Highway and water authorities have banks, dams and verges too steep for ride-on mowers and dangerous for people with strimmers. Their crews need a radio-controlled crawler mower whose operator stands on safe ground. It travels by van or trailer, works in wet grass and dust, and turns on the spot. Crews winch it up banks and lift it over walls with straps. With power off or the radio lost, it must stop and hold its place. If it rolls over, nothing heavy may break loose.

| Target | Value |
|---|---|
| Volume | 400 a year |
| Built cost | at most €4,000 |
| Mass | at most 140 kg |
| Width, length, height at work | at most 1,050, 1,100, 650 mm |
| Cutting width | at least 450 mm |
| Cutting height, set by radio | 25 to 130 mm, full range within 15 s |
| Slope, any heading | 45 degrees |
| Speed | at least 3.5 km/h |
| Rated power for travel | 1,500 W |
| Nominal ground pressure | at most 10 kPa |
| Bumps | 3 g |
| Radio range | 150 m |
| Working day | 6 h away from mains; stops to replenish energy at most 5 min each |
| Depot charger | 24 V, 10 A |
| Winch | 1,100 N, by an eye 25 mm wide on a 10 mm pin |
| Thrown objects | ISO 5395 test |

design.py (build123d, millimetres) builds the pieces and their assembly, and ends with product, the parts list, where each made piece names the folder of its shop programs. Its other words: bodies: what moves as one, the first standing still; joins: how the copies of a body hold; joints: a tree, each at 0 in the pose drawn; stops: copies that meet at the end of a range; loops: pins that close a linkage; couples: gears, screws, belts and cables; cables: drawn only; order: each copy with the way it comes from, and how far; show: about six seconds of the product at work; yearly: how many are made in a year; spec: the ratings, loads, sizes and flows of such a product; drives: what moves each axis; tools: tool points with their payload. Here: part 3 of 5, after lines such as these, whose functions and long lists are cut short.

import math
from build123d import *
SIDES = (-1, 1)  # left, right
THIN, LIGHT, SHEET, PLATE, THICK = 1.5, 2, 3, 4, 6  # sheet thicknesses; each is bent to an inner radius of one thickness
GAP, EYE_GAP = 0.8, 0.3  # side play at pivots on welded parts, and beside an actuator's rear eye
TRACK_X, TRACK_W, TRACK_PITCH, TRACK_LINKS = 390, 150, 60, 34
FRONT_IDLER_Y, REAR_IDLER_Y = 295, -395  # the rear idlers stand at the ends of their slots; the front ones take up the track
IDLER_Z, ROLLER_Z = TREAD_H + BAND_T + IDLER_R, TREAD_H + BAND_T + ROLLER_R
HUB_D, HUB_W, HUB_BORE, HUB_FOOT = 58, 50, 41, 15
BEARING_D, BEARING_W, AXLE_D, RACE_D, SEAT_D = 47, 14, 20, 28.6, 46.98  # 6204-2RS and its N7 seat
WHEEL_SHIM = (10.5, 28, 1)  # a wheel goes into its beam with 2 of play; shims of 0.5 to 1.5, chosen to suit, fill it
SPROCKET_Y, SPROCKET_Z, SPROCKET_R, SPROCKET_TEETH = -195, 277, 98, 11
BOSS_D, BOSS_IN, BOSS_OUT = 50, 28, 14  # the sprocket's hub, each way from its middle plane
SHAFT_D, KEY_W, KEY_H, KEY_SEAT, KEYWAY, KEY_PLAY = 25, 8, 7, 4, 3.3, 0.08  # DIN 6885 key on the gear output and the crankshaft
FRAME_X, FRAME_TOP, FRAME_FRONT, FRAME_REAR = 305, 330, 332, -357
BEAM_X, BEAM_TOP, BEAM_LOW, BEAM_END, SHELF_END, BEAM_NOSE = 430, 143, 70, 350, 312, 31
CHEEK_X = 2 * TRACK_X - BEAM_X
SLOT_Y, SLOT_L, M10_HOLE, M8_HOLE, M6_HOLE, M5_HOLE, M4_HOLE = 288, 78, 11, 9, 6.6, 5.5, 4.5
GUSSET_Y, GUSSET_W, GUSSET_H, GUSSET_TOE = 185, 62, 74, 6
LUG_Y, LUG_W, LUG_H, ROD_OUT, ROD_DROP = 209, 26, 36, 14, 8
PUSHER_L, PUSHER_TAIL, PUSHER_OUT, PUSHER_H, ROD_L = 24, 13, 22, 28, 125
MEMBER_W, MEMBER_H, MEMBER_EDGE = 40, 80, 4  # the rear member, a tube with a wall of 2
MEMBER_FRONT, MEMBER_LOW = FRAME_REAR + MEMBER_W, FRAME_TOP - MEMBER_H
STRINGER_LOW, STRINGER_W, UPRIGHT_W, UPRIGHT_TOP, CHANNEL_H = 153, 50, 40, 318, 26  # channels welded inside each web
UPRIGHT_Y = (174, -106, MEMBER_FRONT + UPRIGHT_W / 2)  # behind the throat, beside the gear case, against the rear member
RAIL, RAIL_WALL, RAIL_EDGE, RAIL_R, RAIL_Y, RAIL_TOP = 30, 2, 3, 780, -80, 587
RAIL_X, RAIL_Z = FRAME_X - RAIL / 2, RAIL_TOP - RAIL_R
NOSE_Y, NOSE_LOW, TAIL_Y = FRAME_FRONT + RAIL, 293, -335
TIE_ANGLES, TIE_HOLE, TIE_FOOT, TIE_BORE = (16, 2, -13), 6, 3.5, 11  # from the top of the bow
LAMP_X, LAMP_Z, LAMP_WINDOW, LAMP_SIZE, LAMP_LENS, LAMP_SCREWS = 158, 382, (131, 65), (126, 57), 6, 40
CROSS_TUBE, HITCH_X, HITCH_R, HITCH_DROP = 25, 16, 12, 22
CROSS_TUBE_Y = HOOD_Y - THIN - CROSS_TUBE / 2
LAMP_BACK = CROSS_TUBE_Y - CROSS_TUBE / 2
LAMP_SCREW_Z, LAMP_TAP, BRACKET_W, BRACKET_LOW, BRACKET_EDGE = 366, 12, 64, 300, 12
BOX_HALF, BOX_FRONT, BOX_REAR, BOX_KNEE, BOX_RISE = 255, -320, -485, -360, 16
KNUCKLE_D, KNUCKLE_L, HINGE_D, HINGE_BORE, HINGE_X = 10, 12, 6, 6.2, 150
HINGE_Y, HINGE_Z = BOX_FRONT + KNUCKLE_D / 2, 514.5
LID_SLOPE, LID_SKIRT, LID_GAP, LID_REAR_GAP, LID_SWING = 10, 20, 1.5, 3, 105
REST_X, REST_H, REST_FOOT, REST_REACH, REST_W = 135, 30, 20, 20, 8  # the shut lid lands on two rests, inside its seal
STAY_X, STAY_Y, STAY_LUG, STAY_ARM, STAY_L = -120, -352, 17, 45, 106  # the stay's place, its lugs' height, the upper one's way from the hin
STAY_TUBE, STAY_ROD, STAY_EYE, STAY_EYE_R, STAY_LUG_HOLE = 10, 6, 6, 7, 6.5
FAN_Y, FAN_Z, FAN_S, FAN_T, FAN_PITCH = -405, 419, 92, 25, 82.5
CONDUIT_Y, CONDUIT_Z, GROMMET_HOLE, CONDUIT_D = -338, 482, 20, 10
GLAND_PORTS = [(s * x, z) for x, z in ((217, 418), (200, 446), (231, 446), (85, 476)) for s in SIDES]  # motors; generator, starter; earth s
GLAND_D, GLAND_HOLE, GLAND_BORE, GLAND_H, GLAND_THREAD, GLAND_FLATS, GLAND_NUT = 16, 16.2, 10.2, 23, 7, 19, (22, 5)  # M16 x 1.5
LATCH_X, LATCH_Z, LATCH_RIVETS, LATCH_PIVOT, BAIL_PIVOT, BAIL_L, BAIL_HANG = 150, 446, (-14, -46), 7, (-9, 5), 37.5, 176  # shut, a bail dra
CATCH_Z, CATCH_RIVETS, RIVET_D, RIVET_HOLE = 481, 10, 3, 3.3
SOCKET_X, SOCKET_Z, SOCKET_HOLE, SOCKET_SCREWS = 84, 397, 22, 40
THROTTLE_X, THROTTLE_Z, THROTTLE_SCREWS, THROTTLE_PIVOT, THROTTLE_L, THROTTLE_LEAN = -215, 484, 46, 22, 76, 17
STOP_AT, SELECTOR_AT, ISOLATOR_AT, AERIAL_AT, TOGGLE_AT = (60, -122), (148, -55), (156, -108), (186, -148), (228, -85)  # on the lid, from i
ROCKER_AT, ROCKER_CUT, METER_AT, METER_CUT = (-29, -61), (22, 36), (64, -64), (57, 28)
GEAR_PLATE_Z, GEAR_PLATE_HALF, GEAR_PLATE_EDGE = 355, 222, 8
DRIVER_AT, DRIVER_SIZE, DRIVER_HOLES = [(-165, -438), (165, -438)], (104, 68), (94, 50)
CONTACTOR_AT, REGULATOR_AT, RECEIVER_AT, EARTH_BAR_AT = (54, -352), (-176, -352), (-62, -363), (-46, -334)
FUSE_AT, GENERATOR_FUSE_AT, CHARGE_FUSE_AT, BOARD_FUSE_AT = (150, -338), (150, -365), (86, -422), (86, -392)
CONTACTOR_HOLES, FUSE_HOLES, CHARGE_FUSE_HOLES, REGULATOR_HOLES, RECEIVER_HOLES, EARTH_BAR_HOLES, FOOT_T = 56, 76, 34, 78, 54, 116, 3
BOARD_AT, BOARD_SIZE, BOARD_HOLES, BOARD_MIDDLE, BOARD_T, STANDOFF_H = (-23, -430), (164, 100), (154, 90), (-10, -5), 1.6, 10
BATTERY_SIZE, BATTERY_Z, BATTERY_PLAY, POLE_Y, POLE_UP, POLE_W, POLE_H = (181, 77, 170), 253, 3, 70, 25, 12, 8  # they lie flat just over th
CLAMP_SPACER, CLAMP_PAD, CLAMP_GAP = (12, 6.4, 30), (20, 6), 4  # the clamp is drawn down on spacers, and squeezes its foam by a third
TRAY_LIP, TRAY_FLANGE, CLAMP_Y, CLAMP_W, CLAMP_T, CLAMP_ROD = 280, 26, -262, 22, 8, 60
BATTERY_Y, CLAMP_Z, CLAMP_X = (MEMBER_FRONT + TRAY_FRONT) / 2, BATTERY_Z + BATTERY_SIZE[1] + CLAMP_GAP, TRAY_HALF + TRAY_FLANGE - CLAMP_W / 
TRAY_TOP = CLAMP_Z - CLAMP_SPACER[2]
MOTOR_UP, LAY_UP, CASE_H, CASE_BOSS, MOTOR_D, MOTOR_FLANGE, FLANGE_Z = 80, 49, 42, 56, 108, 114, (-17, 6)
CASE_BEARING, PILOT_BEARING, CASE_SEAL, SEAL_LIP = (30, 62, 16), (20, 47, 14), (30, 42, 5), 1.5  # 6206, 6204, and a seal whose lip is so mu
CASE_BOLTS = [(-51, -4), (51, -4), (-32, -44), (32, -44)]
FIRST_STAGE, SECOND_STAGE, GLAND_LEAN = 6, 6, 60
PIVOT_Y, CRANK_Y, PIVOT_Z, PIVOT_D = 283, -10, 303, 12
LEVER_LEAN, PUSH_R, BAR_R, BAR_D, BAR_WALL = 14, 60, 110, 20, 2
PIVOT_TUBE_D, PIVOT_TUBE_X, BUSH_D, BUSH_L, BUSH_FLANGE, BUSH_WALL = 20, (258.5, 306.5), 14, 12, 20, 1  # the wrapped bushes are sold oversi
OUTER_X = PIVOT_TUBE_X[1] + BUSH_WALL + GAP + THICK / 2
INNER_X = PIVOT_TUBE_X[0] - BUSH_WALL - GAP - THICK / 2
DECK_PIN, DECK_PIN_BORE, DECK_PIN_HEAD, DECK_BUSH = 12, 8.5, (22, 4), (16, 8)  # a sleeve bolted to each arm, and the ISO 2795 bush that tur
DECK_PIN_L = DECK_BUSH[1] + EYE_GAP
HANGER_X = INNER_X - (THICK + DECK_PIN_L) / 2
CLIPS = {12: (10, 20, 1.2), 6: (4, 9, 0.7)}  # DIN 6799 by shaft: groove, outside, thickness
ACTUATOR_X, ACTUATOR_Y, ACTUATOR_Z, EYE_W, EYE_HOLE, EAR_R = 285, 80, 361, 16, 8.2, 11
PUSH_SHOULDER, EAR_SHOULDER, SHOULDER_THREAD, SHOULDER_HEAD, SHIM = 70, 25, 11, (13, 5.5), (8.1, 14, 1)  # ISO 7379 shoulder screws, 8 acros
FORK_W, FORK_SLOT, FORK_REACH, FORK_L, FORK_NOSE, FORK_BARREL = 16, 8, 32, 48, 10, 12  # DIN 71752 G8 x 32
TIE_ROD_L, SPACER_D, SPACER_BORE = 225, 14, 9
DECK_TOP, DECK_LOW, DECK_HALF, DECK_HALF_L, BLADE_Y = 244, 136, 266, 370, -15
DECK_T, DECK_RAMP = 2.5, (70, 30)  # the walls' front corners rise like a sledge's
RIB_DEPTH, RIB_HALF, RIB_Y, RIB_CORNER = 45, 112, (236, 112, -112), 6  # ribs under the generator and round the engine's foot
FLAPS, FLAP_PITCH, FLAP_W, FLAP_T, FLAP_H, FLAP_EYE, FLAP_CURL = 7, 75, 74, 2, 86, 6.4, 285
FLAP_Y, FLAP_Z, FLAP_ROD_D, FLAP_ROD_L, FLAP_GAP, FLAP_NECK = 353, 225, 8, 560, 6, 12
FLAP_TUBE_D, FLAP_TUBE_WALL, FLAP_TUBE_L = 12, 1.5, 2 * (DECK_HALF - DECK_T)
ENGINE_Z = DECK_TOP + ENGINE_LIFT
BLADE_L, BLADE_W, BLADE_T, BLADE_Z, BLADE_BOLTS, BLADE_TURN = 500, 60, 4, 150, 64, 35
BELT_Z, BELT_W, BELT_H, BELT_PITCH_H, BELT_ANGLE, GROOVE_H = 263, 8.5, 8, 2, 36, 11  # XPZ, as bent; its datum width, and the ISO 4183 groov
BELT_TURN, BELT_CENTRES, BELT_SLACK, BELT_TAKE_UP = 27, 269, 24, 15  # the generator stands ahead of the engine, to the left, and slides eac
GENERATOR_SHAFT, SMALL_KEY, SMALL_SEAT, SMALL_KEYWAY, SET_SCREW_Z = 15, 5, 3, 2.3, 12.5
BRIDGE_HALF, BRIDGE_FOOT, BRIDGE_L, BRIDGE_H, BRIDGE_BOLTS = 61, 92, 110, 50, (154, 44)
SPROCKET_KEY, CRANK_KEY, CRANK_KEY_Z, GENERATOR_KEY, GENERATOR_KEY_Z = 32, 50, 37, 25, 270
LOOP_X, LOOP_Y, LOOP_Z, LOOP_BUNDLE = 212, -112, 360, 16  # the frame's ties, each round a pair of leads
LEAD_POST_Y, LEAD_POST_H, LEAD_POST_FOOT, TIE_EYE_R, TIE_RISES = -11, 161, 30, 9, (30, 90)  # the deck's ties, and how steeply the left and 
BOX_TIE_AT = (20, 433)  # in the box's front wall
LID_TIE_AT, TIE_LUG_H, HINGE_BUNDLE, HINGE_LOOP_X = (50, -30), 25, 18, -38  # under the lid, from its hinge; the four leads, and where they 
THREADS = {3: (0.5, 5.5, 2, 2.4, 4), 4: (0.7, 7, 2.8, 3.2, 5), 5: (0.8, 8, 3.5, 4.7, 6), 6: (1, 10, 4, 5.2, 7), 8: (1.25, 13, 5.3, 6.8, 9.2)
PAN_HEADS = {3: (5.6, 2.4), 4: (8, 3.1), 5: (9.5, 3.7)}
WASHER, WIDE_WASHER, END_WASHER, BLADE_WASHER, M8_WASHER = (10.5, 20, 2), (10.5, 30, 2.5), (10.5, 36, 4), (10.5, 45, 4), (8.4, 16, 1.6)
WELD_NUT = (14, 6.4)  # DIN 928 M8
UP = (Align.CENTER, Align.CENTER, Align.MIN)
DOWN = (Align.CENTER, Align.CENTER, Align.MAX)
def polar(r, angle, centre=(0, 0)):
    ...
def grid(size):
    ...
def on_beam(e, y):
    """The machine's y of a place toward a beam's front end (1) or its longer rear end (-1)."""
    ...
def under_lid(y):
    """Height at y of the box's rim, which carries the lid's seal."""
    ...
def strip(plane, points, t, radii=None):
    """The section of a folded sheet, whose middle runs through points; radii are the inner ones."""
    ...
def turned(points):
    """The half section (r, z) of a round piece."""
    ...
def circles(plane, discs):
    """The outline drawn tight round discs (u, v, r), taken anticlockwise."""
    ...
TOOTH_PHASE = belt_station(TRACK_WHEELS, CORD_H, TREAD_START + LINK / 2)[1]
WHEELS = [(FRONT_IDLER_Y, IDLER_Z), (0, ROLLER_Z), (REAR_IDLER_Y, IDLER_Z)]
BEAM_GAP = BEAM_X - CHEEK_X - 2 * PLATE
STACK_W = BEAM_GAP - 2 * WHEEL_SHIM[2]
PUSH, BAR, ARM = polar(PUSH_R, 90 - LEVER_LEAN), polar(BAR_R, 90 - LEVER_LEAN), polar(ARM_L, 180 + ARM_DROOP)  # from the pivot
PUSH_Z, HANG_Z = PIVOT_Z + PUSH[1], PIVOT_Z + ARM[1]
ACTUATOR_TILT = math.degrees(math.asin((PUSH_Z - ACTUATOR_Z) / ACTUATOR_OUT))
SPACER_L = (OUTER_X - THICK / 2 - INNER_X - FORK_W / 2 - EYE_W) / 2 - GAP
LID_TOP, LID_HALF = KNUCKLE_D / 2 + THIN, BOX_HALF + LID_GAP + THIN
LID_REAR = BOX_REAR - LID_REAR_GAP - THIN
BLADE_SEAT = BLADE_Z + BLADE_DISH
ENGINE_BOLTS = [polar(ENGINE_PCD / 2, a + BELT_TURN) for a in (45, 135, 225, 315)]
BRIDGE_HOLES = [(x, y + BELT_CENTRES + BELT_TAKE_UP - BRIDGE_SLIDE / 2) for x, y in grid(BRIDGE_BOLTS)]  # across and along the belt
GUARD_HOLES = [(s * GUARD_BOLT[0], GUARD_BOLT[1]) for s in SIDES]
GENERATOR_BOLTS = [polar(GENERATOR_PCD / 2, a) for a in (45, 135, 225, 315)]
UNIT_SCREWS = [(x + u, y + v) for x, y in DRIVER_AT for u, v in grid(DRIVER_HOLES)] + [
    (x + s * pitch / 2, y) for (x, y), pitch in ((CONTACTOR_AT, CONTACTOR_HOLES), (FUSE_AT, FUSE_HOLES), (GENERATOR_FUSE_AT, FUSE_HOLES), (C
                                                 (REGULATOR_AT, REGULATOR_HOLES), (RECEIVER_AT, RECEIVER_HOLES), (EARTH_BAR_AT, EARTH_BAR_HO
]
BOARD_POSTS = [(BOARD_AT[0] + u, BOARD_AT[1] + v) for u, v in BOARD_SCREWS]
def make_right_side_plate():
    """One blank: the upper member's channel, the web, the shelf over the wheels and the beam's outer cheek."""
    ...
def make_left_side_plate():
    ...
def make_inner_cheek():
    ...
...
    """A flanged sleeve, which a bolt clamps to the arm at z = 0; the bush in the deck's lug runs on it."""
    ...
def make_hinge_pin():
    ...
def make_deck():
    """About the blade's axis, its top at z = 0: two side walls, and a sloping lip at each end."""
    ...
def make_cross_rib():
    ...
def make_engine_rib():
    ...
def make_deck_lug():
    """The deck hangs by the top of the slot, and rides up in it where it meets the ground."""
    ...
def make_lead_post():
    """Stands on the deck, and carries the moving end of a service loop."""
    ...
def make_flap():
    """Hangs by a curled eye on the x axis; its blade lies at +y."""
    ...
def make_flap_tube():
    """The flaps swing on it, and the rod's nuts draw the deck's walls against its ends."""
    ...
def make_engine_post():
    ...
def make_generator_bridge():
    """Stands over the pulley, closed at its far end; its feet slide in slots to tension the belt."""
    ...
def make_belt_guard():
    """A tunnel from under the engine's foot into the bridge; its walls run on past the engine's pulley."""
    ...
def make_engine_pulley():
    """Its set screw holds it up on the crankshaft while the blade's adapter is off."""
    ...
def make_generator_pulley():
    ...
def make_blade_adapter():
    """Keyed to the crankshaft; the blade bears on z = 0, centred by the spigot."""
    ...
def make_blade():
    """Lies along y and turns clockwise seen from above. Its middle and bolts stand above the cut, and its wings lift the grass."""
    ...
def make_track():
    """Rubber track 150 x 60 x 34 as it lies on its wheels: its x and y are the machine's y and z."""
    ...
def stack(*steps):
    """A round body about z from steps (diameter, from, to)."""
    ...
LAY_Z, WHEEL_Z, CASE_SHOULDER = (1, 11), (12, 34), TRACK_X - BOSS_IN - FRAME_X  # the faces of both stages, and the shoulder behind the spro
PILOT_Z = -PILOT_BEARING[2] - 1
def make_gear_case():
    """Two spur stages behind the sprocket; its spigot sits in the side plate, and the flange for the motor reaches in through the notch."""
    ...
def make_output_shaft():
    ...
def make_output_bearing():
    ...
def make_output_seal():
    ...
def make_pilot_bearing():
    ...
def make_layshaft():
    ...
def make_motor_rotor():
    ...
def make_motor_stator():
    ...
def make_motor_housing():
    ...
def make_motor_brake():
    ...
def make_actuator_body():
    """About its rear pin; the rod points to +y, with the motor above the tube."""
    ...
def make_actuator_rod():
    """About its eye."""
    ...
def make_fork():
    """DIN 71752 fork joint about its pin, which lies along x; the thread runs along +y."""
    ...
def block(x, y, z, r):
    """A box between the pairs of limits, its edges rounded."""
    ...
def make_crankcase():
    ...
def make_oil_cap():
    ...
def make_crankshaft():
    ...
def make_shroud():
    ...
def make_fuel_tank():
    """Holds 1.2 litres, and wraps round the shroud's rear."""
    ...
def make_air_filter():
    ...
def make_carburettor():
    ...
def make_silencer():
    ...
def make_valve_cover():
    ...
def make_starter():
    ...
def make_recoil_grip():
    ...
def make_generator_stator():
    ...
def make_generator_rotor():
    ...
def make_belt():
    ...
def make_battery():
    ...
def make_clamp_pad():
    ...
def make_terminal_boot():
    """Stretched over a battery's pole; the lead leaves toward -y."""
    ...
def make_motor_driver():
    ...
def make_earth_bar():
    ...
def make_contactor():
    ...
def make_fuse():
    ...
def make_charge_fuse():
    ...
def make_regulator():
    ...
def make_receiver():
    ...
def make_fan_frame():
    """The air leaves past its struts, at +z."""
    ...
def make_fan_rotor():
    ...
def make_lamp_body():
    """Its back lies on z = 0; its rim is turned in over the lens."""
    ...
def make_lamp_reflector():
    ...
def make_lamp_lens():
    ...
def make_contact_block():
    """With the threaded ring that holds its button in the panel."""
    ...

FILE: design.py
def make_charge_socket():
    with BuildPart() as socket:
        extrude(circles(Plane.XY, [(SOCKET_SCREWS / 2, 0, 6), (0, 0, 16)]) + circles(Plane.XY, [(-SOCKET_SCREWS / 2, 0, 6), (0, 0, 16)]), amount=FOOT_T, dir=(0, 0, 1))
        add(block((-14, 14), (-14, 15), (0, 11), 3))  # its sprung cap
        with Locations(Pos(0, 16, 7) * Rot(0, 90, 0)):
            Cylinder(3, 24)
        add(stack((SOCKET_HOLE, -22, 0)))
        with GridLocations(SOCKET_SCREWS, 0, 2, 1):
            Hole(M4_HOLE / 2)
    return socket.part


def make_throttle_housing():
    """On the box's front wall, z = 0, with y up; the lever's friction disc turns in its slot."""
    with BuildPart() as housing:
        add(block((-THROTTLE_SCREWS / 2 - 6, THROTTLE_SCREWS / 2 + 6), (-10, 10), (0, FOOT_T), 0))
        add(block((-12, 12), (-22, 18), (0, 2 * THROTTLE_PIVOT), 3))
        with Locations((0, 6, THROTTLE_PIVOT + 3)):
            Box(6.2, 44, 2 * THROTTLE_PIVOT, mode=Mode.SUBTRACT)
        with Locations(Pos(0, 0, THROTTLE_PIVOT) * Rot(0, 90, 0)):
            Cylinder(3, 24)
        with GridLocations(THROTTLE_SCREWS, 0, 2, 1):
            Hole(M4_HOLE / 2)
    return housing.part


def make_throttle_lever():
    with BuildPart() as handle:
        with BuildSketch(Plane.YZ):
            Circle(12)
            Rectangle(9, THROTTLE_L - 10, align=(Align.CENTER, Align.MIN))
            Circle(3.05, mode=Mode.SUBTRACT)
        extrude(amount=3, both=True)
    return handle.part


def make_throttle_knob():
    with BuildPart() as knob:
        add(stack((48, THROTTLE_L - 10, THROTTLE_L + 16)))
        fillet(knob.edges().filter_by(GeomType.CIRCLE), 11)
    return knob.part


def make_latch_base():
    """Toggle latch about its lever's pivot: the back lies on z = 0 and y points up, to the catch."""
    with BuildPart() as base:
        with BuildSketch():
            SlotCenterPoint((0, LATCH_RIVETS[1] / 2), (0, 0), 13)
            with Locations(*[(0, y) for y in LATCH_RIVETS]):
                Circle(RIVET_HOLE / 2, mode=Mode.SUBTRACT)
        extrude(amount=1)
        add(block((-5, 5), (-2.5, 2.5), (0, LATCH_PIVOT + 2.5), 0))
        with Locations(Pos(0, 0, LATCH_PIVOT) * Rot(0, 90, 0)):
            Cylinder(1.5, 16)
    return base.part


def make_latch_lever():
    with BuildPart() as handle:
        extrude(circles(Plane.YZ, [(0, LATCH_PIVOT, 5), (-38, LATCH_PIVOT + 4, 1), (*BAIL_PIVOT, 3.5)]), amount=8, both=True)
        add(block((-5.2, 5.2), (-40, 10), (0, LATCH_PIVOT + 4), 0), mode=Mode.SUBTRACT)
        add(block((-5.2, 5.2), (-4, 10), (0, 2 * LATCH_PIVOT), 0), mode=Mode.SUBTRACT)
        for (y, z), d in (((0, LATCH_PIVOT), 3.1), (BAIL_PIVOT, 2.6)):
            with Locations(Pos(0, y, z) * Rot(0, 90, 0)):
                Hole(d / 2)
    return handle.part


def make_latch_bail():
    """About its pivot, reaching along +y."""
    with BuildPart() as bail:
        with BuildLine():
            FilletPolyline((-5.4, 0), (-11.5, 0), (-11.5, BAIL_L), (11.5, BAIL_L), (11.5, 0), (5.4, 0), radius=2)
        with BuildSketch(Plane.YZ.offset(-5.4)):
            Circle(1.25)
        sweep()
    return bail.part


def make_catch():
    with BuildPart() as catch:
        with BuildSketch():
            with Locations((0, 1)):
                SlotOverall(22, 14)
            Rectangle(12, 8, align=(Align.CENTER, Align.MAX))
            with GridLocations(CATCH_RIVETS, 0, 2, 1):
                Circle(RIVET_HOLE / 2, mode=Mode.SUBTRACT)
        extrude(amount=1)
        extrude(strip(Plane.YZ, [(-7.5, 0.5), (-7.5, 6), (-3.5, 6)], 1), amount=6, both=True)
    return catch.part


def make_stay_tube():
    """About its eye, reaching along +y; the rod latches in it when right out."""
    with BuildPart() as tube:
        with Locations(Rot(-90, 0, 0)):
            add(stack((STAY_ROD - 1, 0, 2 * STAY_EYE_R), (STAY_TUBE, 2 * STAY_EYE_R, STAY_L)))
        with Locations(Pos(0, STAY_L - 10, 0)):
            Box(4, 10, STAY_TUBE / 2 + 2, align=UP)  # the button that frees it
        with Locations(Rot(-90, 0, 0)):
            add(stack((STAY_ROD + 0.1, 2 * STAY_EYE_R + 1, STAY_L)), mode=Mode.SUBTRACT)
        with Locations(Rot(0, 90, 0)):
            Cylinder(STAY_EYE_R, STAY_EYE)
            Hole(HINGE_BORE / 2)
    return tube.part


def make_stay_rod():
    """About its eye, reaching along -y."""
    with BuildPart() as rod:
        with Locations(Rot(90, 0, 0)):
            add(stack((STAY_ROD - 1, 0, 2 * STAY_EYE_R), (STAY_ROD, 2 * STAY_EYE_R, STAY_L)))
        with Locations(Rot(0, 90, 0)):
            Cylinder(STAY_EYE_R, STAY_EYE)
            Hole(HINGE_BORE / 2)
    return rod.part


def make_cable_tie(bore, wall):
    """A cable tie on a foot that is pushed into a hole; its loop lies at -z."""
    drop = TIE_FOOT + bore / 2
    with BuildPart() as tie:
        with Locations(Pos(0, 0, -drop) * Rot(90, 0, 0)):
            Cylinder(bore / 2 + 1.5, 5)
        add(stack((TIE_HOLE - 0.3, -2, wall + 0.2), (11, -2.5, -0.1)))
        with Locations((0, 0, wall + 0.2)):
            Cone(TIE_HOLE / 2 + 0.4, 2, 5, align=UP)  # barb
        add(block((-3, 3), (-3.5, 3.5), (-TIE_FOOT - bore - 7.5, -TIE_FOOT - bore - 0.5), 0))
        with Locations(Pos(0, 0, -drop) * Rot(90, 0, 0)):
            Cylinder(bore / 2, 12, mode=Mode.SUBTRACT)
    return tie.part


def make_cable_gland():
    """Its sealing ring lies on z = 0."""
    with BuildPart() as gland:
        add([hexagon(GLAND_FLATS, 5.5), stack((GLAND_D, -GLAND_THREAD, 7), (GLAND_FLATS - 1, 7, GLAND_H))])
        fillet(gland.edges().group_by(Axis.Z)[-1], 3)
        with Locations((0, 0, 6.5)):
            add(hexagon(GLAND_FLATS, 8))
        Hole(GLAND_BORE / 2)
    return gland.part


def make_grommet():
    """A flange outside, and a conical lip that is pushed through the wall once the conduit's plug has passed."""
    r, bore = GROMMET_HOLE / 2, CONDUIT_D / 2 + 1.5
    with BuildPart() as grommet:
        revolve(turned([(bore, 2), (r + 2.5, 2), (r + 2.5, 0), (r, 0), (r, -THIN), (r + 0.7, -THIN), (r - 0.5, -THIN - 2.5), (bore, -THIN - 2.5)]), Axis.Z)
        fillet(grommet.edges().filter_by(GeomType.CIRCLE).group_by(Axis.Z)[-1], 0.8)
    return grommet.part


# ---------------------------------------------------------------- Bought: standard parts


def hexagon(flats, height):
    with BuildPart() as body:
        with BuildSketch():
            RegularPolygon(flats / 2, 6, major_radius=False)
        extrude(amount=height)
        revolve(turned([(0, 0), (flats / 2, 0), (0.6 * flats, 0.06 * flats), (0.6 * flats, height - 0.06 * flats), (flats / 2, height), (0, height)]), Axis.Z, mode=Mode.INTERSECT)
    return body.part


def make_rod(d, length):
    with BuildPart() as rod:
        Cylinder(d / 2, length, align=DOWN)
        chamfer(rod.edges().group_by(Axis.Z)[0], min(0.6, 0.12 * d))
    return rod.part


def make_bolt(d, length):
    with BuildPart() as bolt:
        add([hexagon(*THREADS[d][1:3]), make_rod(d, length)])
    return bolt.part


def make_pan_screw(d, length):
    head, height = PAN_HEADS[d]
    with BuildPart() as screw:
        Cylinder(head / 2, height, align=UP)
        fillet(screw.edges().group_by(Axis.Z)[-1], 0.55 * height)
        with Locations((0, 0, height)), PolarLocations(0, 2, angular_range=180):
            Box(0.55 * head, 0.2 * d, 0.5 * height, align=DOWN, mode=Mode.SUBTRACT)
        add(make_rod(d, length))
    return screw.part


def make_shoulder_screw(length):
    with BuildPart() as screw:
        add(stack((SHOULDER_HEAD[0], 0, SHOULDER_HEAD[1]), (8, -length, 0)))
        chamfer(screw.edges().group_by(Axis.Z)[-1], 0.5)
        with Locations((0, 0, -length)):
            add(make_rod(6, SHOULDER_THREAD))
        with BuildSketch(Plane.XY.offset(SHOULDER_HEAD[1])):
            RegularPolygon(4 / 2, 6, major_radius=False)
        extrude(amount=-3.3, mode=Mode.SUBTRACT)
    return screw.part


def make_tube_plug():
    with BuildPart() as plug:
        add(stack((BAR_D, 0, 2), (BAR_D - 2 * BAR_WALL + 0.1, -11, 0)))
        fillet(plug.edges().group_by(Axis.Z)[-1], 1.2)
        add(stack((12, -11, 0)), mode=Mode.SUBTRACT)
    return plug.part


def make_nut(d, locking=False):
    _, flats, _, height, tall = THREADS[d]
    with BuildPart() as nut:
        add(hexagon(flats, height))
        if locking:
            with Locations((0, 0, height)):
                Cone(0.47 * flats, 0.4 * flats, tall - height, align=UP)
        Hole(d / 2)
    return nut.part


def make_weld_nut():
    with BuildPart() as nut:
        Box(WELD_NUT[0], *WELD_NUT, align=UP)
        Hole(8 / 2)
    return nut.part


def make_washer(bore, outside, t):
    return sleeve(outside, bore, t)


def make_key(width, height, length):
    with BuildPart() as key:
        with BuildSketch():
            SlotOverall(length, width)
        extrude(amount=height)
    return key.part


def make_e_clip(shaft):
    groove, outside, t = CLIPS[shaft]
    with BuildPart() as clip:
        add(sleeve(outside, groove, t))
        Box(outside, 0.85 * groove, t, align=(Align.MIN, Align.CENTER, Align.MIN), mode=Mode.SUBTRACT)
    return clip.part


def make_bush():
    with BuildPart() as bush:
        add(stack((BUSH_FLANGE, 0, BUSH_WALL), (BUSH_D, BUSH_WALL - BUSH_L, 0)))
        Hole(PIVOT_D / 2)
    return bush.part


def make_rivet():
    grip = THIN + 1
    with BuildPart() as rivet:
        with BuildSketch(Plane.XZ):
            with BuildLine():
                Polyline((2.6, 0), (RIVET_D / 2, 0), (RIVET_D / 2, -grip), (2.6, -grip))
                RadiusArc((2.6, -grip), (0, -grip - 1.8), 2.8)
                Line((0, -grip - 1.8), (0, 1.8))
                RadiusArc((0, 1.8), (2.6, 0), 2.8)
            make_face()
        revolve(axis=Axis.Z)
    return rivet.part


def make_standoff():
    with BuildPart() as standoff:
        add([hexagon(5.5, STANDOFF_H), stack((2.4, -0.75, 0), (3, -6, -0.75))])
        with Locations((0, 0, STANDOFF_H)):
            Hole(3 / 2, 6)
    return standoff.part


def make_panel_nut(d, flats, height):
    with BuildPart() as nut:
        add(hexagon(flats, height))
        Hole(d / 2)
    return nut.part


# ---------------------------------------------------------------- Places: left before right, front before rear


def side_view(x, y, z):
    """A piece drawn in the machine's side view."""
    return Location(Plane((x, y, z), (0, 1, 0), (1, 0, 0)))


def outward(s, x, y, z):
    """On side s: the piece's z points away from the middle, and its y up."""
    return Location(Plane((s * x, y, z), (0, s, 0), (s, 0, 0)))


def inward(s, x, y, z):
    return outward(-s, -x, y, z)


def forward(x, y, z):
    return Location(Plane((x, y, z), (-1, 0, 0), (0, 1, 0)))


def rearward(x, y, z):
    return Location(Plane((x, y, z), (1, 0, 0), (0, -1, 0)))


def lift(z):
    return Pos(0, 0, z)


def behind(z):
    """Turned over, on the far side of something z thick."""
    return Pos(0, 0, -z) * Rot(180, 0, 0)


def in_seat(shaft, seat, z):
    """A key in its seat."""
    return Pos(shaft / 2 - seat, 0, z) * Rot(0, 90, 0)


def in_groove(kind):
    """An E-clip on its pin."""
    d, grip = PINS[kind][:2]
    return lift(-grip - CLIPS[d][2] - 0.05)


def tied(middle, heading, foot):
    """The middle of a tie's loop: its leads run along y, and its foot lies toward z."""
    return Location(Plane(middle, Vector(heading).cross(Vector(foot)), foot))


ENDS = (1, -1)  # front, rear
TENSIONERS = [(s, e, x, s * way) for s in SIDES for e in ENDS for x, way in ((BEAM_X, 1), (CHEEK_X, -1))]  # side, end, the cheek's face and the way it looks
IDLER_OUT = {1: FRONT_IDLER_Y, -1: -REAR_IDLER_Y}
PUSHERS = [Location(Plane((s * x, e * IDLER_OUT[e], IDLER_Z), (0, -e, 0), (way, 0, 0))) for s, e, x, way in TENSIONERS]
TENSION_RODS = [Location(Plane((s * x + way * ROD_OUT, on_beam(e, LUG_Y), IDLER_Z - ROD_DROP), (1, 0, 0), (0, e, 0))) for s, e, x, way in TENSIONERS]
MIDDLE_BOLTS = [facing(s, x, 0, ROLLER_Z) for s in SIDES for facing, x in ((outward, BEAM_X), (inward, CHEEK_X))]
HUBS = [outward(s, TRACK_X, y, z) for s in SIDES for y, z in WHEELS]
BEARINGS = [hub * lift(z) for hub in HUBS for z in (HUB_W / 2 - BEARING_W, -HUB_W / 2)]
GEARS = [outward(s, FRAME_X, SPROCKET_Y, SPROCKET_Z) for s in SIDES]
OUTPUTS = [gear * Rot(0, 0, 90 + s * (TOOTH_PHASE - 90)) for s, gear in zip(SIDES, GEARS)]
MOTORS = [gear * Pos(0, MOTOR_UP) * Rot(0, 0, s * GLAND_LEAN) for s, gear in zip(SIDES, GEARS)]
SPROCKET_OUT = TRACK_X - FRAME_X

PIVOTS = [(s, y) for s in SIDES for y in (PIVOT_Y, CRANK_Y)]
LEVER_PINS = [outward(s, OUTER_X + THICK / 2, PIVOT_Y, PIVOT_Z) for s in SIDES]
CRANK_PINS = [outward(s, OUTER_X - THICK / 2, CRANK_Y, PIVOT_Z) for s in SIDES]
DECK_PINS = [inward(s, INNER_X - THICK / 2, y + ARM[0], HANG_Z) for s, y in PIVOTS]
FORKS = [Pos(s * INNER_X, y + PUSH[0], PUSH_Z) * Rot(0, 0, 180 * (y == PIVOT_Y)) for s, y in PIVOTS]
PUSH_Y, TIE_Y, EAR_X = PIVOT_Y + PUSH[0], CRANK_Y + PUSH[0], EYE_W / 2 + EYE_GAP + PLATE / 2
PUSH_BOLTS = [outward(s, OUTER_X + THICK / 2, PUSH_Y, PUSH_Z) for s in SIDES]
FORK_BOLTS = [outward(s, INNER_X + FORK_W / 2, TIE_Y, PUSH_Z) for s in SIDES]
EAR_BOLTS = [inward(s, ACTUATOR_X - EAR_X - PLATE / 2, ACTUATOR_Y, ACTUATOR_Z) for s in SIDES]
PUSH_GRIP = OUTER_X + THICK / 2 - INNER_X + FORK_W / 2

DECK, ENGINE = Pos(0, BLADE_Y, DECK_TOP), Pos(0, BLADE_Y, ENGINE_Z)
BELT_LINE = DECK * Rot(0, 0, BELT_TURN)
BRIDGE = BELT_LINE * Pos(0, BELT_CENTRES)
GENERATOR, GENERATOR_AXIS = BRIDGE * lift(BRIDGE_H), BRIDGE * lift(-DECK_TOP) * Rot(0, 0, -90)  # the key and set screw face the bridge's open end
SPINDLE = Pos(0, BLADE_Y) * Rot(0, 0, BLADE_TURN)
FLAP_EYES = [(e, ((k - FLAPS // 2) * FLAP_PITCH, BLADE_Y + e * FLAP_Y, FLAP_Z)) for e in ENDS for k in range(FLAPS)]
BRIDGE_FEET, GUARD_FEET = [[BELT_LINE * Pos(*at, t) * Rot(0, 0, -BELT_TURN) for at in holes] for holes, t in ((BRIDGE_HOLES, SHEET), (GUARD_HOLES, THIN))]
SET_SCREWS = [GENERATOR_AXIS * side_view(GENERATOR_SHAFT / 2 - SMALL_SEAT + SMALL_KEY + 8, 0, BELT_Z + SET_SCREW_Z), SPINDLE * forward(0, SHAFT_D / 2 + 8, BELT_Z + SET_SCREW_Z)]

LID = Pos(0, HINGE_Y, HINGE_Z) * Rot(LID_SLOPE, 0, 0)
STOP, SELECTOR, ISOLATOR, AERIAL, TOGGLE, ROCKER, METER = [LID * Pos(*at, LID_TOP) for at in (STOP_AT, SELECTOR_AT, ISOLATOR_AT, AERIAL_AT, TOGGLE_AT, ROCKER_AT, METER_AT)]
HINGE_PINS = [inward(s, HINGE_X - KNUCKLE_L, HINGE_Y, HINGE_Z) for s in SIDES]
STAY_LUGS = [side_view(STAY_X, STAY_Y, GEAR_PLATE_Z), LID * side_view(STAY_X, -STAY_ARM, KNUCKLE_D / 2) * Rot(0, 0, 180)]
STAY_PINS = [lug * Pos(0, STAY_LUG, SHEET / 2) for lug in STAY_LUGS]
STAY_FOOT, STAY_HEAD = [(place * lift(-SHEET - EYE_GAP - STAY_EYE / 2)).position for place in STAY_PINS]
STAY_LEAN = math.degrees(math.atan2(STAY_HEAD.Z - STAY_FOOT.Z, STAY_HEAD.Y - STAY_FOOT.Y))
LATCHES = [rearward(s * LATCH_X, BOX_REAR, LATCH_Z) for s in SIDES]
CATCHES = [rearward(s * LATCH_X, LID_REAR, CATCH_Z) for s in SIDES]
GRILLES = [inward(s, BOX_HALF - THIN, FAN_Y, FAN_Z) for s in SIDES]
FANS = [GRILLES[0], GRILLES[1] * behind(-FAN_T)]  # the left one draws air in, the right one blows it out
FAN_HOLES = [grille * Pos(*at) for grille in GRILLES for at in grid((FAN_PITCH, FAN_PITCH))]
GLANDS = [forward(x, BOX_FRONT, z) for x, z in GLAND_PORTS]
SOCKET, THROTTLE = rearward(SOCKET_X, BOX_REAR, SOCKET_Z), forward(THROTTLE_X, BOX_FRONT, THROTTLE_Z)
WALL_SCREWS = [unit * Pos(s * pitch / 2, 0, FOOT_T) for unit, pitch in ((SOCKET, SOCKET_SCREWS), (THROTTLE, THROTTLE_SCREWS)) for s in SIDES]
THROTTLE_ARM = Pos(THROTTLE_X, BOX_FRONT + THROTTLE_PIVOT, THROTTLE_Z) * Rot(-THROTTLE_LEAN, 0, 0)
LAMPS = [forward(s * LAMP_X, LAMP_BACK, LAMP_Z) for s in SIDES]
BATTERIES = [outward(s, BATTERY_PLAY / 2, BATTERY_Y, BATTERY_Z + BATTERY_SIZE[1] / 2) for s in SIDES]
BOOTS = [place * Pos(s * e * POLE_Y, POLE_UP, BATTERY_SIZE[2]) * Rot(0, 0, 180) for s, place in zip(SIDES, BATTERIES) for e in ENDS]
FRAME_TIES = [tied((s * LOOP_X, LOOP_Y, LOOP_Z), (0, 0, -1), (0, 1, 0)) for s in SIDES]
DECK_TIES = [tied((s * LOOP_X, LEAD_POST_Y, DECK_TOP + LEAD_POST_H), (0, *polar(1, rise)), (-s, 0, 0)) for s, rise in zip(SIDES, TIE_RISES)]
LOOP_FOOT, HINGE_FOOT = TIE_FOOT + LOOP_BUNDLE / 2, TIE_FOOT + HINGE_BUNDLE / 2
HINGE_TIES = [tied((BOX_TIE_AT[0], BOX_FRONT - THIN - HINGE_FOOT, BOX_TIE_AT[1]), (-1, 0, 0), (0, 1, 0)), LID * tied((*LID_TIE_AT, KNUCKLE_D / 2 - TIE_LUG_H), (1, 0, 0), (0, -1, 0))]

if __name__ == "__main__":
    inner_cheek, gusset, tension_lug, actuator_lug, hitch_lug = make_inner_cheek(), make_gusset(), make_tension_lug(), make_actuator_lug(), make_hitch_lug()
    rail, front_post, rear_post, lamp_bracket, pivot_tube = make_rail(), make_front_post(), make_rear_post(), make_lamp_bracket(), make_pivot_tube()
    member_cap, upright, front_stringer, rear_stringer = make_member_cap(), make_upright(), make_front_stringer(), make_rear_stringer()
    box_end, knuckle, hinge_pin, lid_rest, stay_lug, stay_pin = make_box_end(), make_hinge_knuckle(), make_hinge_pin(), make_lid_rest(), make_stay_lug(), pin("stay")
    idler, middle_wheel, sprocket, axle, track = make_idler(), make_middle_wheel(), make_sprocket(), make_axle(), make_track()
    bearing_spacer, wheel_collar, tension_plate = make_bearing_spacer(), make_wheel_collar(), make_tension_plate()
    inner_ring, outer_ring = sleeve(RACE_D, AXLE_D, BEARING_W), sleeve(BEARING_D, RACE_D, BEARING_W)
    gear_case, output_shaft, layshaft, output_bearing, output_seal, pilot_bearing = make_gear_case(), make_output_shaft(), make_layshaft(), make_output_bearing(), make_output_seal(), make_pilot_bearing()
    motor_housing, motor_stator, motor_rotor, motor_brake = make_motor_housing(), make_motor_stator(), make_motor_rotor(), make_motor_brake()
    outer_lever, inner_lever, rear_crank, actuator_spacer, fork, bush = make_outer_lever(), make_inner_lever(), make_rear_crank(), make_actuator_spacer(), make_fork(), make_bush()
    pivot_boss, lever_pin, crank_pin, deck_pin, actuator_body, actuator_rod = make_pivot_boss(), make_lever_pin(), make_crank_pin(), make_deck_pin(), make_actuator_body(), make_actuator_rod()
    fork_bolt, lever_bolt, shim, tube_plug, lamp_reflector = make_shoulder_screw(FORK_W), make_shoulder_screw(PUSH_SHOULDER), make_washer(*SHIM), make_tube_plug(), make_lamp_reflector()
    actuator_bolt, terminal_boot, cable_gland, gland_nut = make_shoulder_screw(EAR_SHOULDER), make_terminal_boot(), make_cable_gland(), make_panel_nut(GLAND_D, *GLAND_NUT)
    deck_lug, deck_bush, flap, flap_tube, engine_post = make_deck_lug(), sleeve(DECK_BUSH[0], DECK_PIN, DECK_BUSH[1], 0.3), make_flap(), make_flap_tube(), make_engine_post()
    cross_rib, engine_rib, weld_nut, set_screw = make_cross_rib(), make_engine_rib(), make_weld_nut(), make_rod(5, 8)
    battery, motor_driver, fan_frame, fan_rotor, lamp_body, lamp_lens = make_battery(), make_motor_driver(), make_fan_frame(), make_fan_rotor(), make_lamp_body(), make_lamp_lens()
    latch_base, latch_lever, latch_bail, catch, rivet = make_latch_base(), make_latch_lever(), make_latch_bail(), make_catch(), make_rivet()
    contact_block, conduit_tie, grommet, standoff, clamp_spacer = make_contact_block(), make_cable_tie(TIE_BORE, RAIL_WALL), make_grommet(), make_standoff(), sleeve(*CLAMP_SPACER)
    lead_arm, lead_post, loop_tie, hinge_tie = make_lead_arm(), make_lead_post(), make_cable_tie(LOOP_BUNDLE, THICK), make_cable_tie(HINGE_BUNDLE, THIN)
    bolt = {size: make_bolt(*size) for size in ((6, 16), (8, 16), (8, 20), (8, 30), (8, 60), (10, 25), (10, 30), (10, 70))}
    screw = {size: make_pan_screw(*size) for size in ((3, 6), (4, 8), (4, 12), (4, 35), (5, 12))}
    nut, lock_nut = {d: make_nut(d) for d in (8, 10)}, {d: make_nut(d, locking=True) for d in (4, 6, 8)}
    washer, wide_washer, end_washer, m8_washer, wheel_shim = [make_washer(*size) for size in (WASHER, WIDE_WASHER, END_WASHER, M8_WASHER, WHEEL_SHIM)]
    tension_rod, tie_rod, flap_rod, clamp_rod = make_rod(10, ROD_L), make_rod(8, TIE_ROD_L), make_rod(FLAP_ROD_D, FLAP_ROD_L), make_rod(6, CLAMP_ROD)
    sprocket_key, pivot_clip, hinge_clip = make_key(KEY_W, KEY_H, SPROCKET_KEY), make_e_clip(PIVOT_D), make_e_clip(HINGE_D)

    assembly = Compound(children=[
        Location() * make_right_side_plate(),  # Right side plate-1
        Location() * make_left_side_plate(),  # Left side plate-1

        Pos(0, FRAME_REAR + MEMBER_W / 2, MEMBER_LOW + MEMBER_H / 2) * make_rear_member(),  # Rear member-1
        *[outward(s, FRAME_X - LIGHT, FRAME_REAR + MEMBER_W / 2, MEMBER_LOW + MEMBER_H / 2) * member_cap for s in SIDES],  # Member cap
        *[inward(s, FRAME_X - PLATE, y, (STRINGER_LOW + UPRIGHT_TOP) / 2) * upright for s in SIDES for y in UPRIGHT_Y],  # Upright
        *[inward(s, FRAME_X - PLATE, sum(UPRIGHT_Y[:2]) / 2, STRINGER_LOW + STRINGER_W / 2) * Rot(0, 0, 90) * front_stringer for s in SIDES],  # Front stringer
        *[inward(s, FRAME_X - PLATE, sum(UPRIGHT_Y[1:]) / 2, STRINGER_LOW + STRINGER_W / 2) * Rot(0, 0, 90) * rear_stringer for s in SIDES],  # Rear stringer
        *[side_view(s * (CHEEK_X + PLATE / 2) - PLATE / 2, 0, 0) * inner_cheek for s in SIDES],  # Inner cheek
        *[Location(Plane((s * FRAME_X, on_beam(e, GUSSET_Y), BEAM_TOP), (s, 0, 0), (0, -s, 0))) * gusset for s in SIDES for e in ENDS],  # Gusset
        *[Location(Plane((s * x, on_beam(e, LUG_Y), IDLER_Z - ROD_DROP), (0, 0, 1), (0, way, 0))) * tension_lug for s, e, x, way in TENSIONERS],  # Tension lug
        *[side_view(s * ACTUATOR_X + k * EAR_X, ACTUATOR_Y, FRAME_TOP) * actuator_lug for s in SIDES for k in SIDES],  # Actuator lug
        *[Location(Plane((s * LOOP_X, LOOP_Y + LOOP_FOOT + THICK / 2, LOOP_Z), (s, 0, 0), (0, -s, 0))) * lead_arm for s in SIDES],  # Lead arm
        *[outward(s, PIVOT_TUBE_X[0], y, PIVOT_Z) * pivot_tube for s, y in PIVOTS],  # Pivot tube
        *[Pos(s * RAIL_X, NOSE_Y - RAIL / 2, NOSE_LOW) * front_post for s in SIDES],  # Front post
        *[Pos(s * RAIL_X, TAIL_Y + RAIL / 2, FRAME_TOP) * rear_post for s in SIDES],  # Rear post
        *[Pos(s * RAIL_X, RAIL_Y, RAIL_Z) * rail for s in SIDES],  # Rail
        Pos(0, CROSS_TUBE_Y, NOSE_LOW + CROSS_TUBE / 2) * make_front_tube(),  # Front tube-1
        *[side_view(s * HITCH_X, CROSS_TUBE_Y, NOSE_LOW) * Rot(0, 0, 180) * hitch_lug for s in SIDES],  # Hitch lug
        Location() * make_hood(),  # Hood-1
        *[rearward(s * LAMP_X, LAMP_BACK, LAMP_SCREW_Z) * lamp_bracket for s in SIDES],  # Lamp bracket
        Location() * make_battery_tray(),  # Battery tray-1
        Location() * make_box_shell(),  # Box shell-1
        *[side_view(s * (BOX_HALF - THIN / 2) - THIN / 2, 0, 0) * box_end for s in SIDES],  # Box end
        lift(GEAR_PLATE_Z) * make_gear_plate(),  # Gear plate-1
        *[place * lift(-k * (KNUCKLE_L + GAP) - KNUCKLE_L) * knuckle for k in (0, 1) for place in HINGE_PINS],  # Hinge knuckle
        *[side_view(s * REST_X, BOX_REAR + THIN, under_lid(BOX_REAR)) * lid_rest for s in SIDES],  # Lid rest
        *[place * stay_lug for place in STAY_LUGS],  # Stay lug

        *[hub * idler for k, hub in enumerate(HUBS) if k % 3 != 1],  # Idler
        *[hub * middle_wheel for hub in HUBS[1::3]],  # Middle wheel
        *[place * outer_ring for place in BEARINGS],  # Bearing outer ring
        *[place * inner_ring for place in BEARINGS],  # Bearing inner ring
        *[hub * lift(BEARING_W - HUB_W / 2) * bearing_spacer for hub in HUBS],  # Bearing spacer
        *[hub * lift(z) * wheel_collar for hub in HUBS for z in (HUB_W / 2, -STACK_W / 2)],  # Wheel collar
        *[hub * lift(z) * wheel_shim for hub in HUBS for z in (STACK_W / 2, -BEAM_GAP / 2)],  # Wheel shim
        *[hub * axle for hub in HUBS],  # Axle
        *[place * tension_plate for place in PUSHERS],  # Tension plate
        *[place * lift(IDLER_OUT[e] - PUSHER_L - e * on_beam(e, LUG_Y)) * tension_rod for place, (_, e, _, _) in zip(TENSION_RODS, TENSIONERS)],  # Tension rod
        *[place * lift(THICK / 2) * nut[10] for place in TENSION_RODS],  # Tension nut
        *[place * behind(THICK / 2) * nut[10] for place in TENSION_RODS],  # Tension lock nut
        *[place * lift(PLATE) * washer for place in PUSHERS],  # Idler washer
        *[place * lift(PLATE + WASHER[2]) * bolt[10, 30] for place in PUSHERS],  # Idler bolt
        *[place * wide_washer for place in MIDDLE_BOLTS],  # Axle washer
        *[place * lift(WIDE_WASHER[2]) * bolt[10, 25] for place in MIDDLE_BOLTS],  # Axle bolt
        *[side_view(s * TRACK_X, 0, 0) * track for s in SIDES],  # Track

        *[place * gear_case for place in GEARS],  # Gear case
        *[place * output_shaft for place in OUTPUTS],  # Output shaft
        *[place * lift(WHEEL_Z[1] + 1) * output_bearing for place in GEARS],  # Output bearing
        *[place * lift(CASE_BOSS - CASE_SEAL[2]) * output_seal for place in GEARS],  # Output seal
        *[place * lift(PILOT_Z) * pilot_bearing for place in GEARS],  # Pilot bearing
        *[place * Pos(0, LAY_UP) * layshaft for place in GEARS],  # Layshaft
        *[place * motor_housing for place in MOTORS],  # Motor housing
        *[place * motor_stator for place in MOTORS],  # Motor stator
        *[place * motor_rotor for place in MOTORS],  # Motor rotor
        *[place * motor_brake for place in MOTORS],  # Motor brake
        *[place * Pos(*at) * behind(PLATE) * bolt[8, 20] for place in GEARS for at in CASE_BOLTS],  # Gear case bolt
        *[place * in_seat(SHAFT_D, KEY_SEAT, CASE_SHOULDER + (BOSS_IN + BOSS_OUT) / 2) * sprocket_key for place in OUTPUTS],  # Sprocket key
        *[place * lift(SPROCKET_OUT) * sprocket for place in OUTPUTS],  # Sprocket
        *[place * lift(SPROCKET_OUT + BOSS_OUT) * end_washer for place in OUTPUTS],  # Sprocket washer
        *[place * lift(SPROCKET_OUT + BOSS_OUT + END_WASHER[2]) * bolt[10, 25] for place in OUTPUTS],  # Sprocket bolt

        *[facing(s, x, y, PIVOT_Z) * bush for s, y in PIVOTS for facing, x in zip((inward, outward), PIVOT_TUBE_X)],  # Pivot bush
        *[side_view(s * OUTER_X, PIVOT_Y, PIVOT_Z) * outer_lever for s in SIDES],  # Outer lever
        *[side_view(s * INNER_X, PIVOT_Y, PIVOT_Z) * inner_lever for s in SIDES],  # Inner lever
        side_view(-OUTER_X - THICK, PIVOT_Y + BAR[0], PIVOT_Z + BAR[1]) * make_cross_bar(),  # Cross bar-1
        *[outward(s, OUTER_X + THICK, PIVOT_Y + BAR[0], PIVOT_Z + BAR[1]) * tube_plug for s in SIDES],  # Tube plug
        *[side_view(s * INNER_X, CRANK_Y, PIVOT_Z) * rear_crank for s in SIDES],  # Rear crank
        *[inward(s, INNER_X - THICK / 2, y, PIVOT_Z) * pivot_boss for s, y in PIVOTS],  # Pivot boss
        *[place * lever_pin for place in LEVER_PINS],  # Lever pin
        *[place * in_groove("front") * pivot_clip for place in LEVER_PINS],  # Lever clip
        *[place * crank_pin for place in CRANK_PINS],  # Crank pin
        *[place * in_groove("rear") * pivot_clip for place in CRANK_PINS],  # Crank clip
        *[place * deck_pin for place in DECK_PINS],  # Deck pin
        *[place * lift(EYE_GAP / 2) * deck_bush for place in DECK_PINS],  # Deck bush
        *[place * lift(DECK_PIN_L + DECK_PIN_HEAD[1]) * bolt[8, 30] for place in DECK_PINS],  # Deck bolt
        *[place * behind(THICK) * lock_nut[8] for place in DECK_PINS],  # Deck nut
        *[place * fork for place in FORKS],  # Fork
        *[forward(s * INNER_X, (PUSH_Y + TIE_Y + TIE_ROD_L) / 2, PUSH_Z) * tie_rod for s in SIDES],  # Tie rod
        *[place * forward(0, FORK_L, 0) * nut[8] for place in FORKS],  # Tie rod nut
        *[place * fork_bolt for place in FORK_BOLTS],  # Fork bolt
        *[place * behind(FORK_W) * lock_nut[6] for place in FORK_BOLTS],  # Fork nut
        *[Pos(s * ACTUATOR_X, ACTUATOR_Y, ACTUATOR_Z) * Rot(ACTUATOR_TILT, 0, 0) * actuator_body for s in SIDES],  # Actuator
        *[Pos(s * ACTUATOR_X, PUSH_Y, PUSH_Z) * Rot(ACTUATOR_TILT, 0, 0) * actuator_rod for s in SIDES],  # Actuator rod
        *[place * lift(-z) * actuator_spacer for place in PUSH_BOLTS for z in (THICK + SPACER_L, PUSH_GRIP - FORK_W)],  # Actuator spacer
        *[place * lever_bolt for place in PUSH_BOLTS],  # Lever bolt
        *[place * lift(-PUSH_SHOULDER) * shim for place in PUSH_BOLTS],  # Lever shim
        *[place * behind(PUSH_SHOULDER) * lock_nut[6] for place in PUSH_BOLTS],  # Lever nut
        *[place * actuator_bolt for place in EAR_BOLTS],  # Actuator bolt
        *[place * behind(EAR_SHOULDER) * lock_nut[6] for place in EAR_BOLTS],  # Actuator nut

        DECK * make_deck(),  # Deck-1
        *[side_view(s * HANGER_X, y + ARM[0], DECK_TOP) * deck_lug for s, y in PIVOTS],  # Deck lug
        *[side_view(s * (LOOP_X - LOOP_FOOT - THICK / 2), LEAD_POST_Y, DECK_TOP) * lead_post for s in SIDES],  # Lead post
        *[DECK * forward(0, y, -DECK_T) * cross_rib for y in RIB_Y],  # Cross rib
        *[DECK * side_view(s * RIB_HALF, 0, -DECK_T) * engine_rib for s in SIDES],  # Engine rib
        *[Pos(*at) * Rot(0, 0, 90 - 90 * e) * flap for e, at in FLAP_EYES],  # Flap
        *[side_view(-FLAP_TUBE_L / 2, BLADE_Y + e * FLAP_Y, FLAP_Z) * flap_tube for e in ENDS],  # Flap tube
        *[side_view(FLAP_ROD_L / 2, BLADE_Y + e * FLAP_Y, FLAP_Z) * flap_rod for e in ENDS],  # Flap rod
        *[outward(s, DECK_HALF, BLADE_Y + e * FLAP_Y, FLAP_Z) * lock_nut[8] for s in SIDES for e in ENDS],  # Flap rod nut
        *[DECK * Pos(*at) * engine_post for at in ENGINE_BOLTS],  # Engine post
        *[DECK * Pos(*at) * behind(DECK_T) * m8_washer for at in ENGINE_BOLTS],  # Engine washer
        *[DECK * Pos(*at) * behind(DECK_T + M8_WASHER[2]) * bolt[8, 60] for at in ENGINE_BOLTS],  # Engine bolt
        ENGINE * make_crankcase(),  # Crankcase-1
        ENGINE * make_shroud(),  # Engine shroud-1
        ENGINE * make_fuel_tank(),  # Fuel tank-1
        ENGINE * make_air_filter(),  # Air filter-1
        ENGINE * make_carburettor(),  # Carburettor-1
        ENGINE * make_silencer(),  # Silencer-1
        ENGINE * make_valve_cover(),  # Valve cover-1
        ENGINE * make_starter(),  # Starter-1
        ENGINE * make_recoil_grip(),  # Recoil grip-1
        ENGINE * make_oil_cap(),  # Oil cap-1
        SPINDLE * lift(ENGINE_Z) * make_crankshaft(),  # Crankshaft-1
        SPINDLE * in_seat(SHAFT_D, KEY_SEAT, ENGINE_Z - CRANK_KEY_Z) * make_key(KEY_W, KEY_H, CRANK_KEY),  # Crankshaft key-1
        SPINDLE * lift(BELT_Z) * make_engine_pulley(),  # Engine pulley-1
        SPINDLE * lift(BLADE_SEAT + BLADE_T) * make_blade_adapter(),  # Blade adapter-1
        SPINDLE * lift(BLADE_Z) * make_blade(),  # Blade-1
        SPINDLE * behind(-BLADE_SEAT) * make_washer(*BLADE_WASHER),  # Blade washer-1
        SPINDLE * behind(BLADE_WASHER[2] - BLADE_SEAT) * bolt[10, 70],  # Centre bolt-1
        *[SPINDLE * Pos(0, s * BLADE_BOLTS / 2) * behind(-BLADE_SEAT) * bolt[8, 16] for s in SIDES],  # Blade bolt
        BRIDGE * make_generator_bridge(),  # Generator bridge-1
        *[place * m8_washer for place in BRIDGE_FEET],  # Bridge washer
        *[place * lift(M8_WASHER[2]) * bolt[8, 16] for place in BRIDGE_FEET],  # Bridge bolt
        *[place * behind(SHEET + DECK_T) * weld_nut for place in BRIDGE_FEET],  # Bridge nut
        BELT_LINE * make_belt_guard(),  # Belt guard-1
        *[place * m8_washer for place in GUARD_FEET],  # Guard washer
        *[place * lift(M8_WASHER[2]) * bolt[8, 16] for place in GUARD_FEET],  # Guard bolt
        *[place * behind(THIN + DECK_T) * weld_nut for place in GUARD_FEET],  # Guard nut
        GENERATOR * make_generator_stator(),  # Generator-1
        GENERATOR_AXIS * lift(DECK_TOP + BRIDGE_H) * make_generator_rotor(),  # Generator rotor-1
        *[GENERATOR * Pos(*at) * behind(SHEET) * bolt[6, 16] for at in GENERATOR_BOLTS],  # Generator bolt
        GENERATOR_AXIS * in_seat(GENERATOR_SHAFT, SMALL_SEAT, GENERATOR_KEY_Z) * make_key(SMALL_KEY, SMALL_KEY, GENERATOR_KEY),  # Generator key-1
        GENERATOR_AXIS * lift(BELT_Z) * make_generator_pulley(),  # Generator pulley-1
        *[place * set_screw for place in SET_SCREWS],  # Set screw
        BELT_LINE * lift(BELT_Z - DECK_TOP) * make_belt(),  # Belt-1

        *[place * battery for place in BATTERIES],  # Battery
        *[place * terminal_boot for place in BOOTS],  # Terminal boot
        Pos(0, CLAMP_Y, CLAMP_Z) * make_battery_clamp(),  # Battery clamp-1
        Pos(0, CLAMP_Y, CLAMP_Z) * make_clamp_pad(),  # Clamp pad-1
        *[Pos(s * CLAMP_X, CLAMP_Y, TRAY_TOP) * clamp_spacer for s in SIDES],  # Clamp spacer
        *[Pos(s * CLAMP_X, CLAMP_Y, (TRAY_TOP - LIGHT + CLAMP_Z + CLAMP_T + CLAMP_ROD) / 2) * clamp_rod for s in SIDES],  # Clamp rod
        *[Pos(s * CLAMP_X, CLAMP_Y) * end * lock_nut[6] for end in (lift(CLAMP_Z + CLAMP_T), behind(LIGHT - TRAY_TOP)) for s in SIDES],  # Clamp nut
        *[Pos(*at, GEAR_PLATE_Z) * motor_driver for at in DRIVER_AT],  # Motor driver
        Pos(*CONTACTOR_AT, GEAR_PLATE_Z) * make_contactor(),  # Contactor-1
        Pos(*FUSE_AT, GEAR_PLATE_Z) * make_fuse(),  # Main fuse-1
        Pos(*GENERATOR_FUSE_AT, GEAR_PLATE_Z) * make_fuse(),  # Generator fuse-1
        Pos(*CHARGE_FUSE_AT, GEAR_PLATE_Z) * make_charge_fuse(),  # Charge fuse-1
        Pos(*BOARD_FUSE_AT, GEAR_PLATE_Z) * make_charge_fuse(),  # Board fuse-1
        Pos(*EARTH_BAR_AT, GEAR_PLATE_Z) * make_earth_bar(),  # Earth bar-1
        Pos(*REGULATOR_AT, GEAR_PLATE_Z) * make_regulator(),  # Charge regulator-1
        Pos(*RECEIVER_AT, GEAR_PLATE_Z) * make_receiver(),  # Receiver-1
        *[Pos(*at, GEAR_PLATE_Z + FOOT_T) * screw[4, 8] for at in UNIT_SCREWS],  # Unit screw
        *[Pos(*at, GEAR_PLATE_Z) * standoff for at in BOARD_POSTS],  # Standoff
        Pos(*BOARD_AT, GEAR_PLATE_Z + STANDOFF_H) * make_control_board(),  # Control board-1
        *[Pos(*at, GEAR_PLATE_Z + STANDOFF_H + BOARD_T) * screw[3, 6] for at in BOARD_POSTS],  # Board screw
        *[place * fan_frame for place in FANS],  # Fan
        *[place * fan_rotor for place in FANS],  # Fan rotor
        *[place * behind(THIN) * screw[4, 35] for place in FAN_HOLES],  # Fan screw
        *[place * lift(FAN_T) * lock_nut[4] for place in FAN_HOLES],  # Fan nut
        SOCKET * make_charge_socket(),  # Charge socket-1
        THROTTLE * make_throttle_housing(),  # Throttle housing-1
        THROTTLE_ARM * make_throttle_lever(),  # Throttle lever-1
        THROTTLE_ARM * make_throttle_knob(),  # Throttle knob-1
        *[place * screw[4, 12] for place in WALL_SCREWS],  # Wall screw
        *[place * behind(FOOT_T + THIN) * lock_nut[4] for place in WALL_SCREWS],  # Wall nut
        *[place * cable_gland for place in GLANDS],  # Cable gland
        *[place * behind(THIN) * gland_nut for place in GLANDS],  # Gland nut
        *[outward(s, BOX_HALF, CONDUIT_Y, CONDUIT_Z) * grommet for s in SIDES],  # Grommet
        *[Pos(s * RAIL_X, RAIL_Y, RAIL_Z) * Rot(-angle, 0, 0) * lift(RAIL_R - RAIL) * conduit_tie for s in SIDES for angle in TIE_ANGLES],  # Conduit tie
        *[place * lift(LOOP_FOOT) * loop_tie for place in FRAME_TIES + DECK_TIES],  # Loop tie
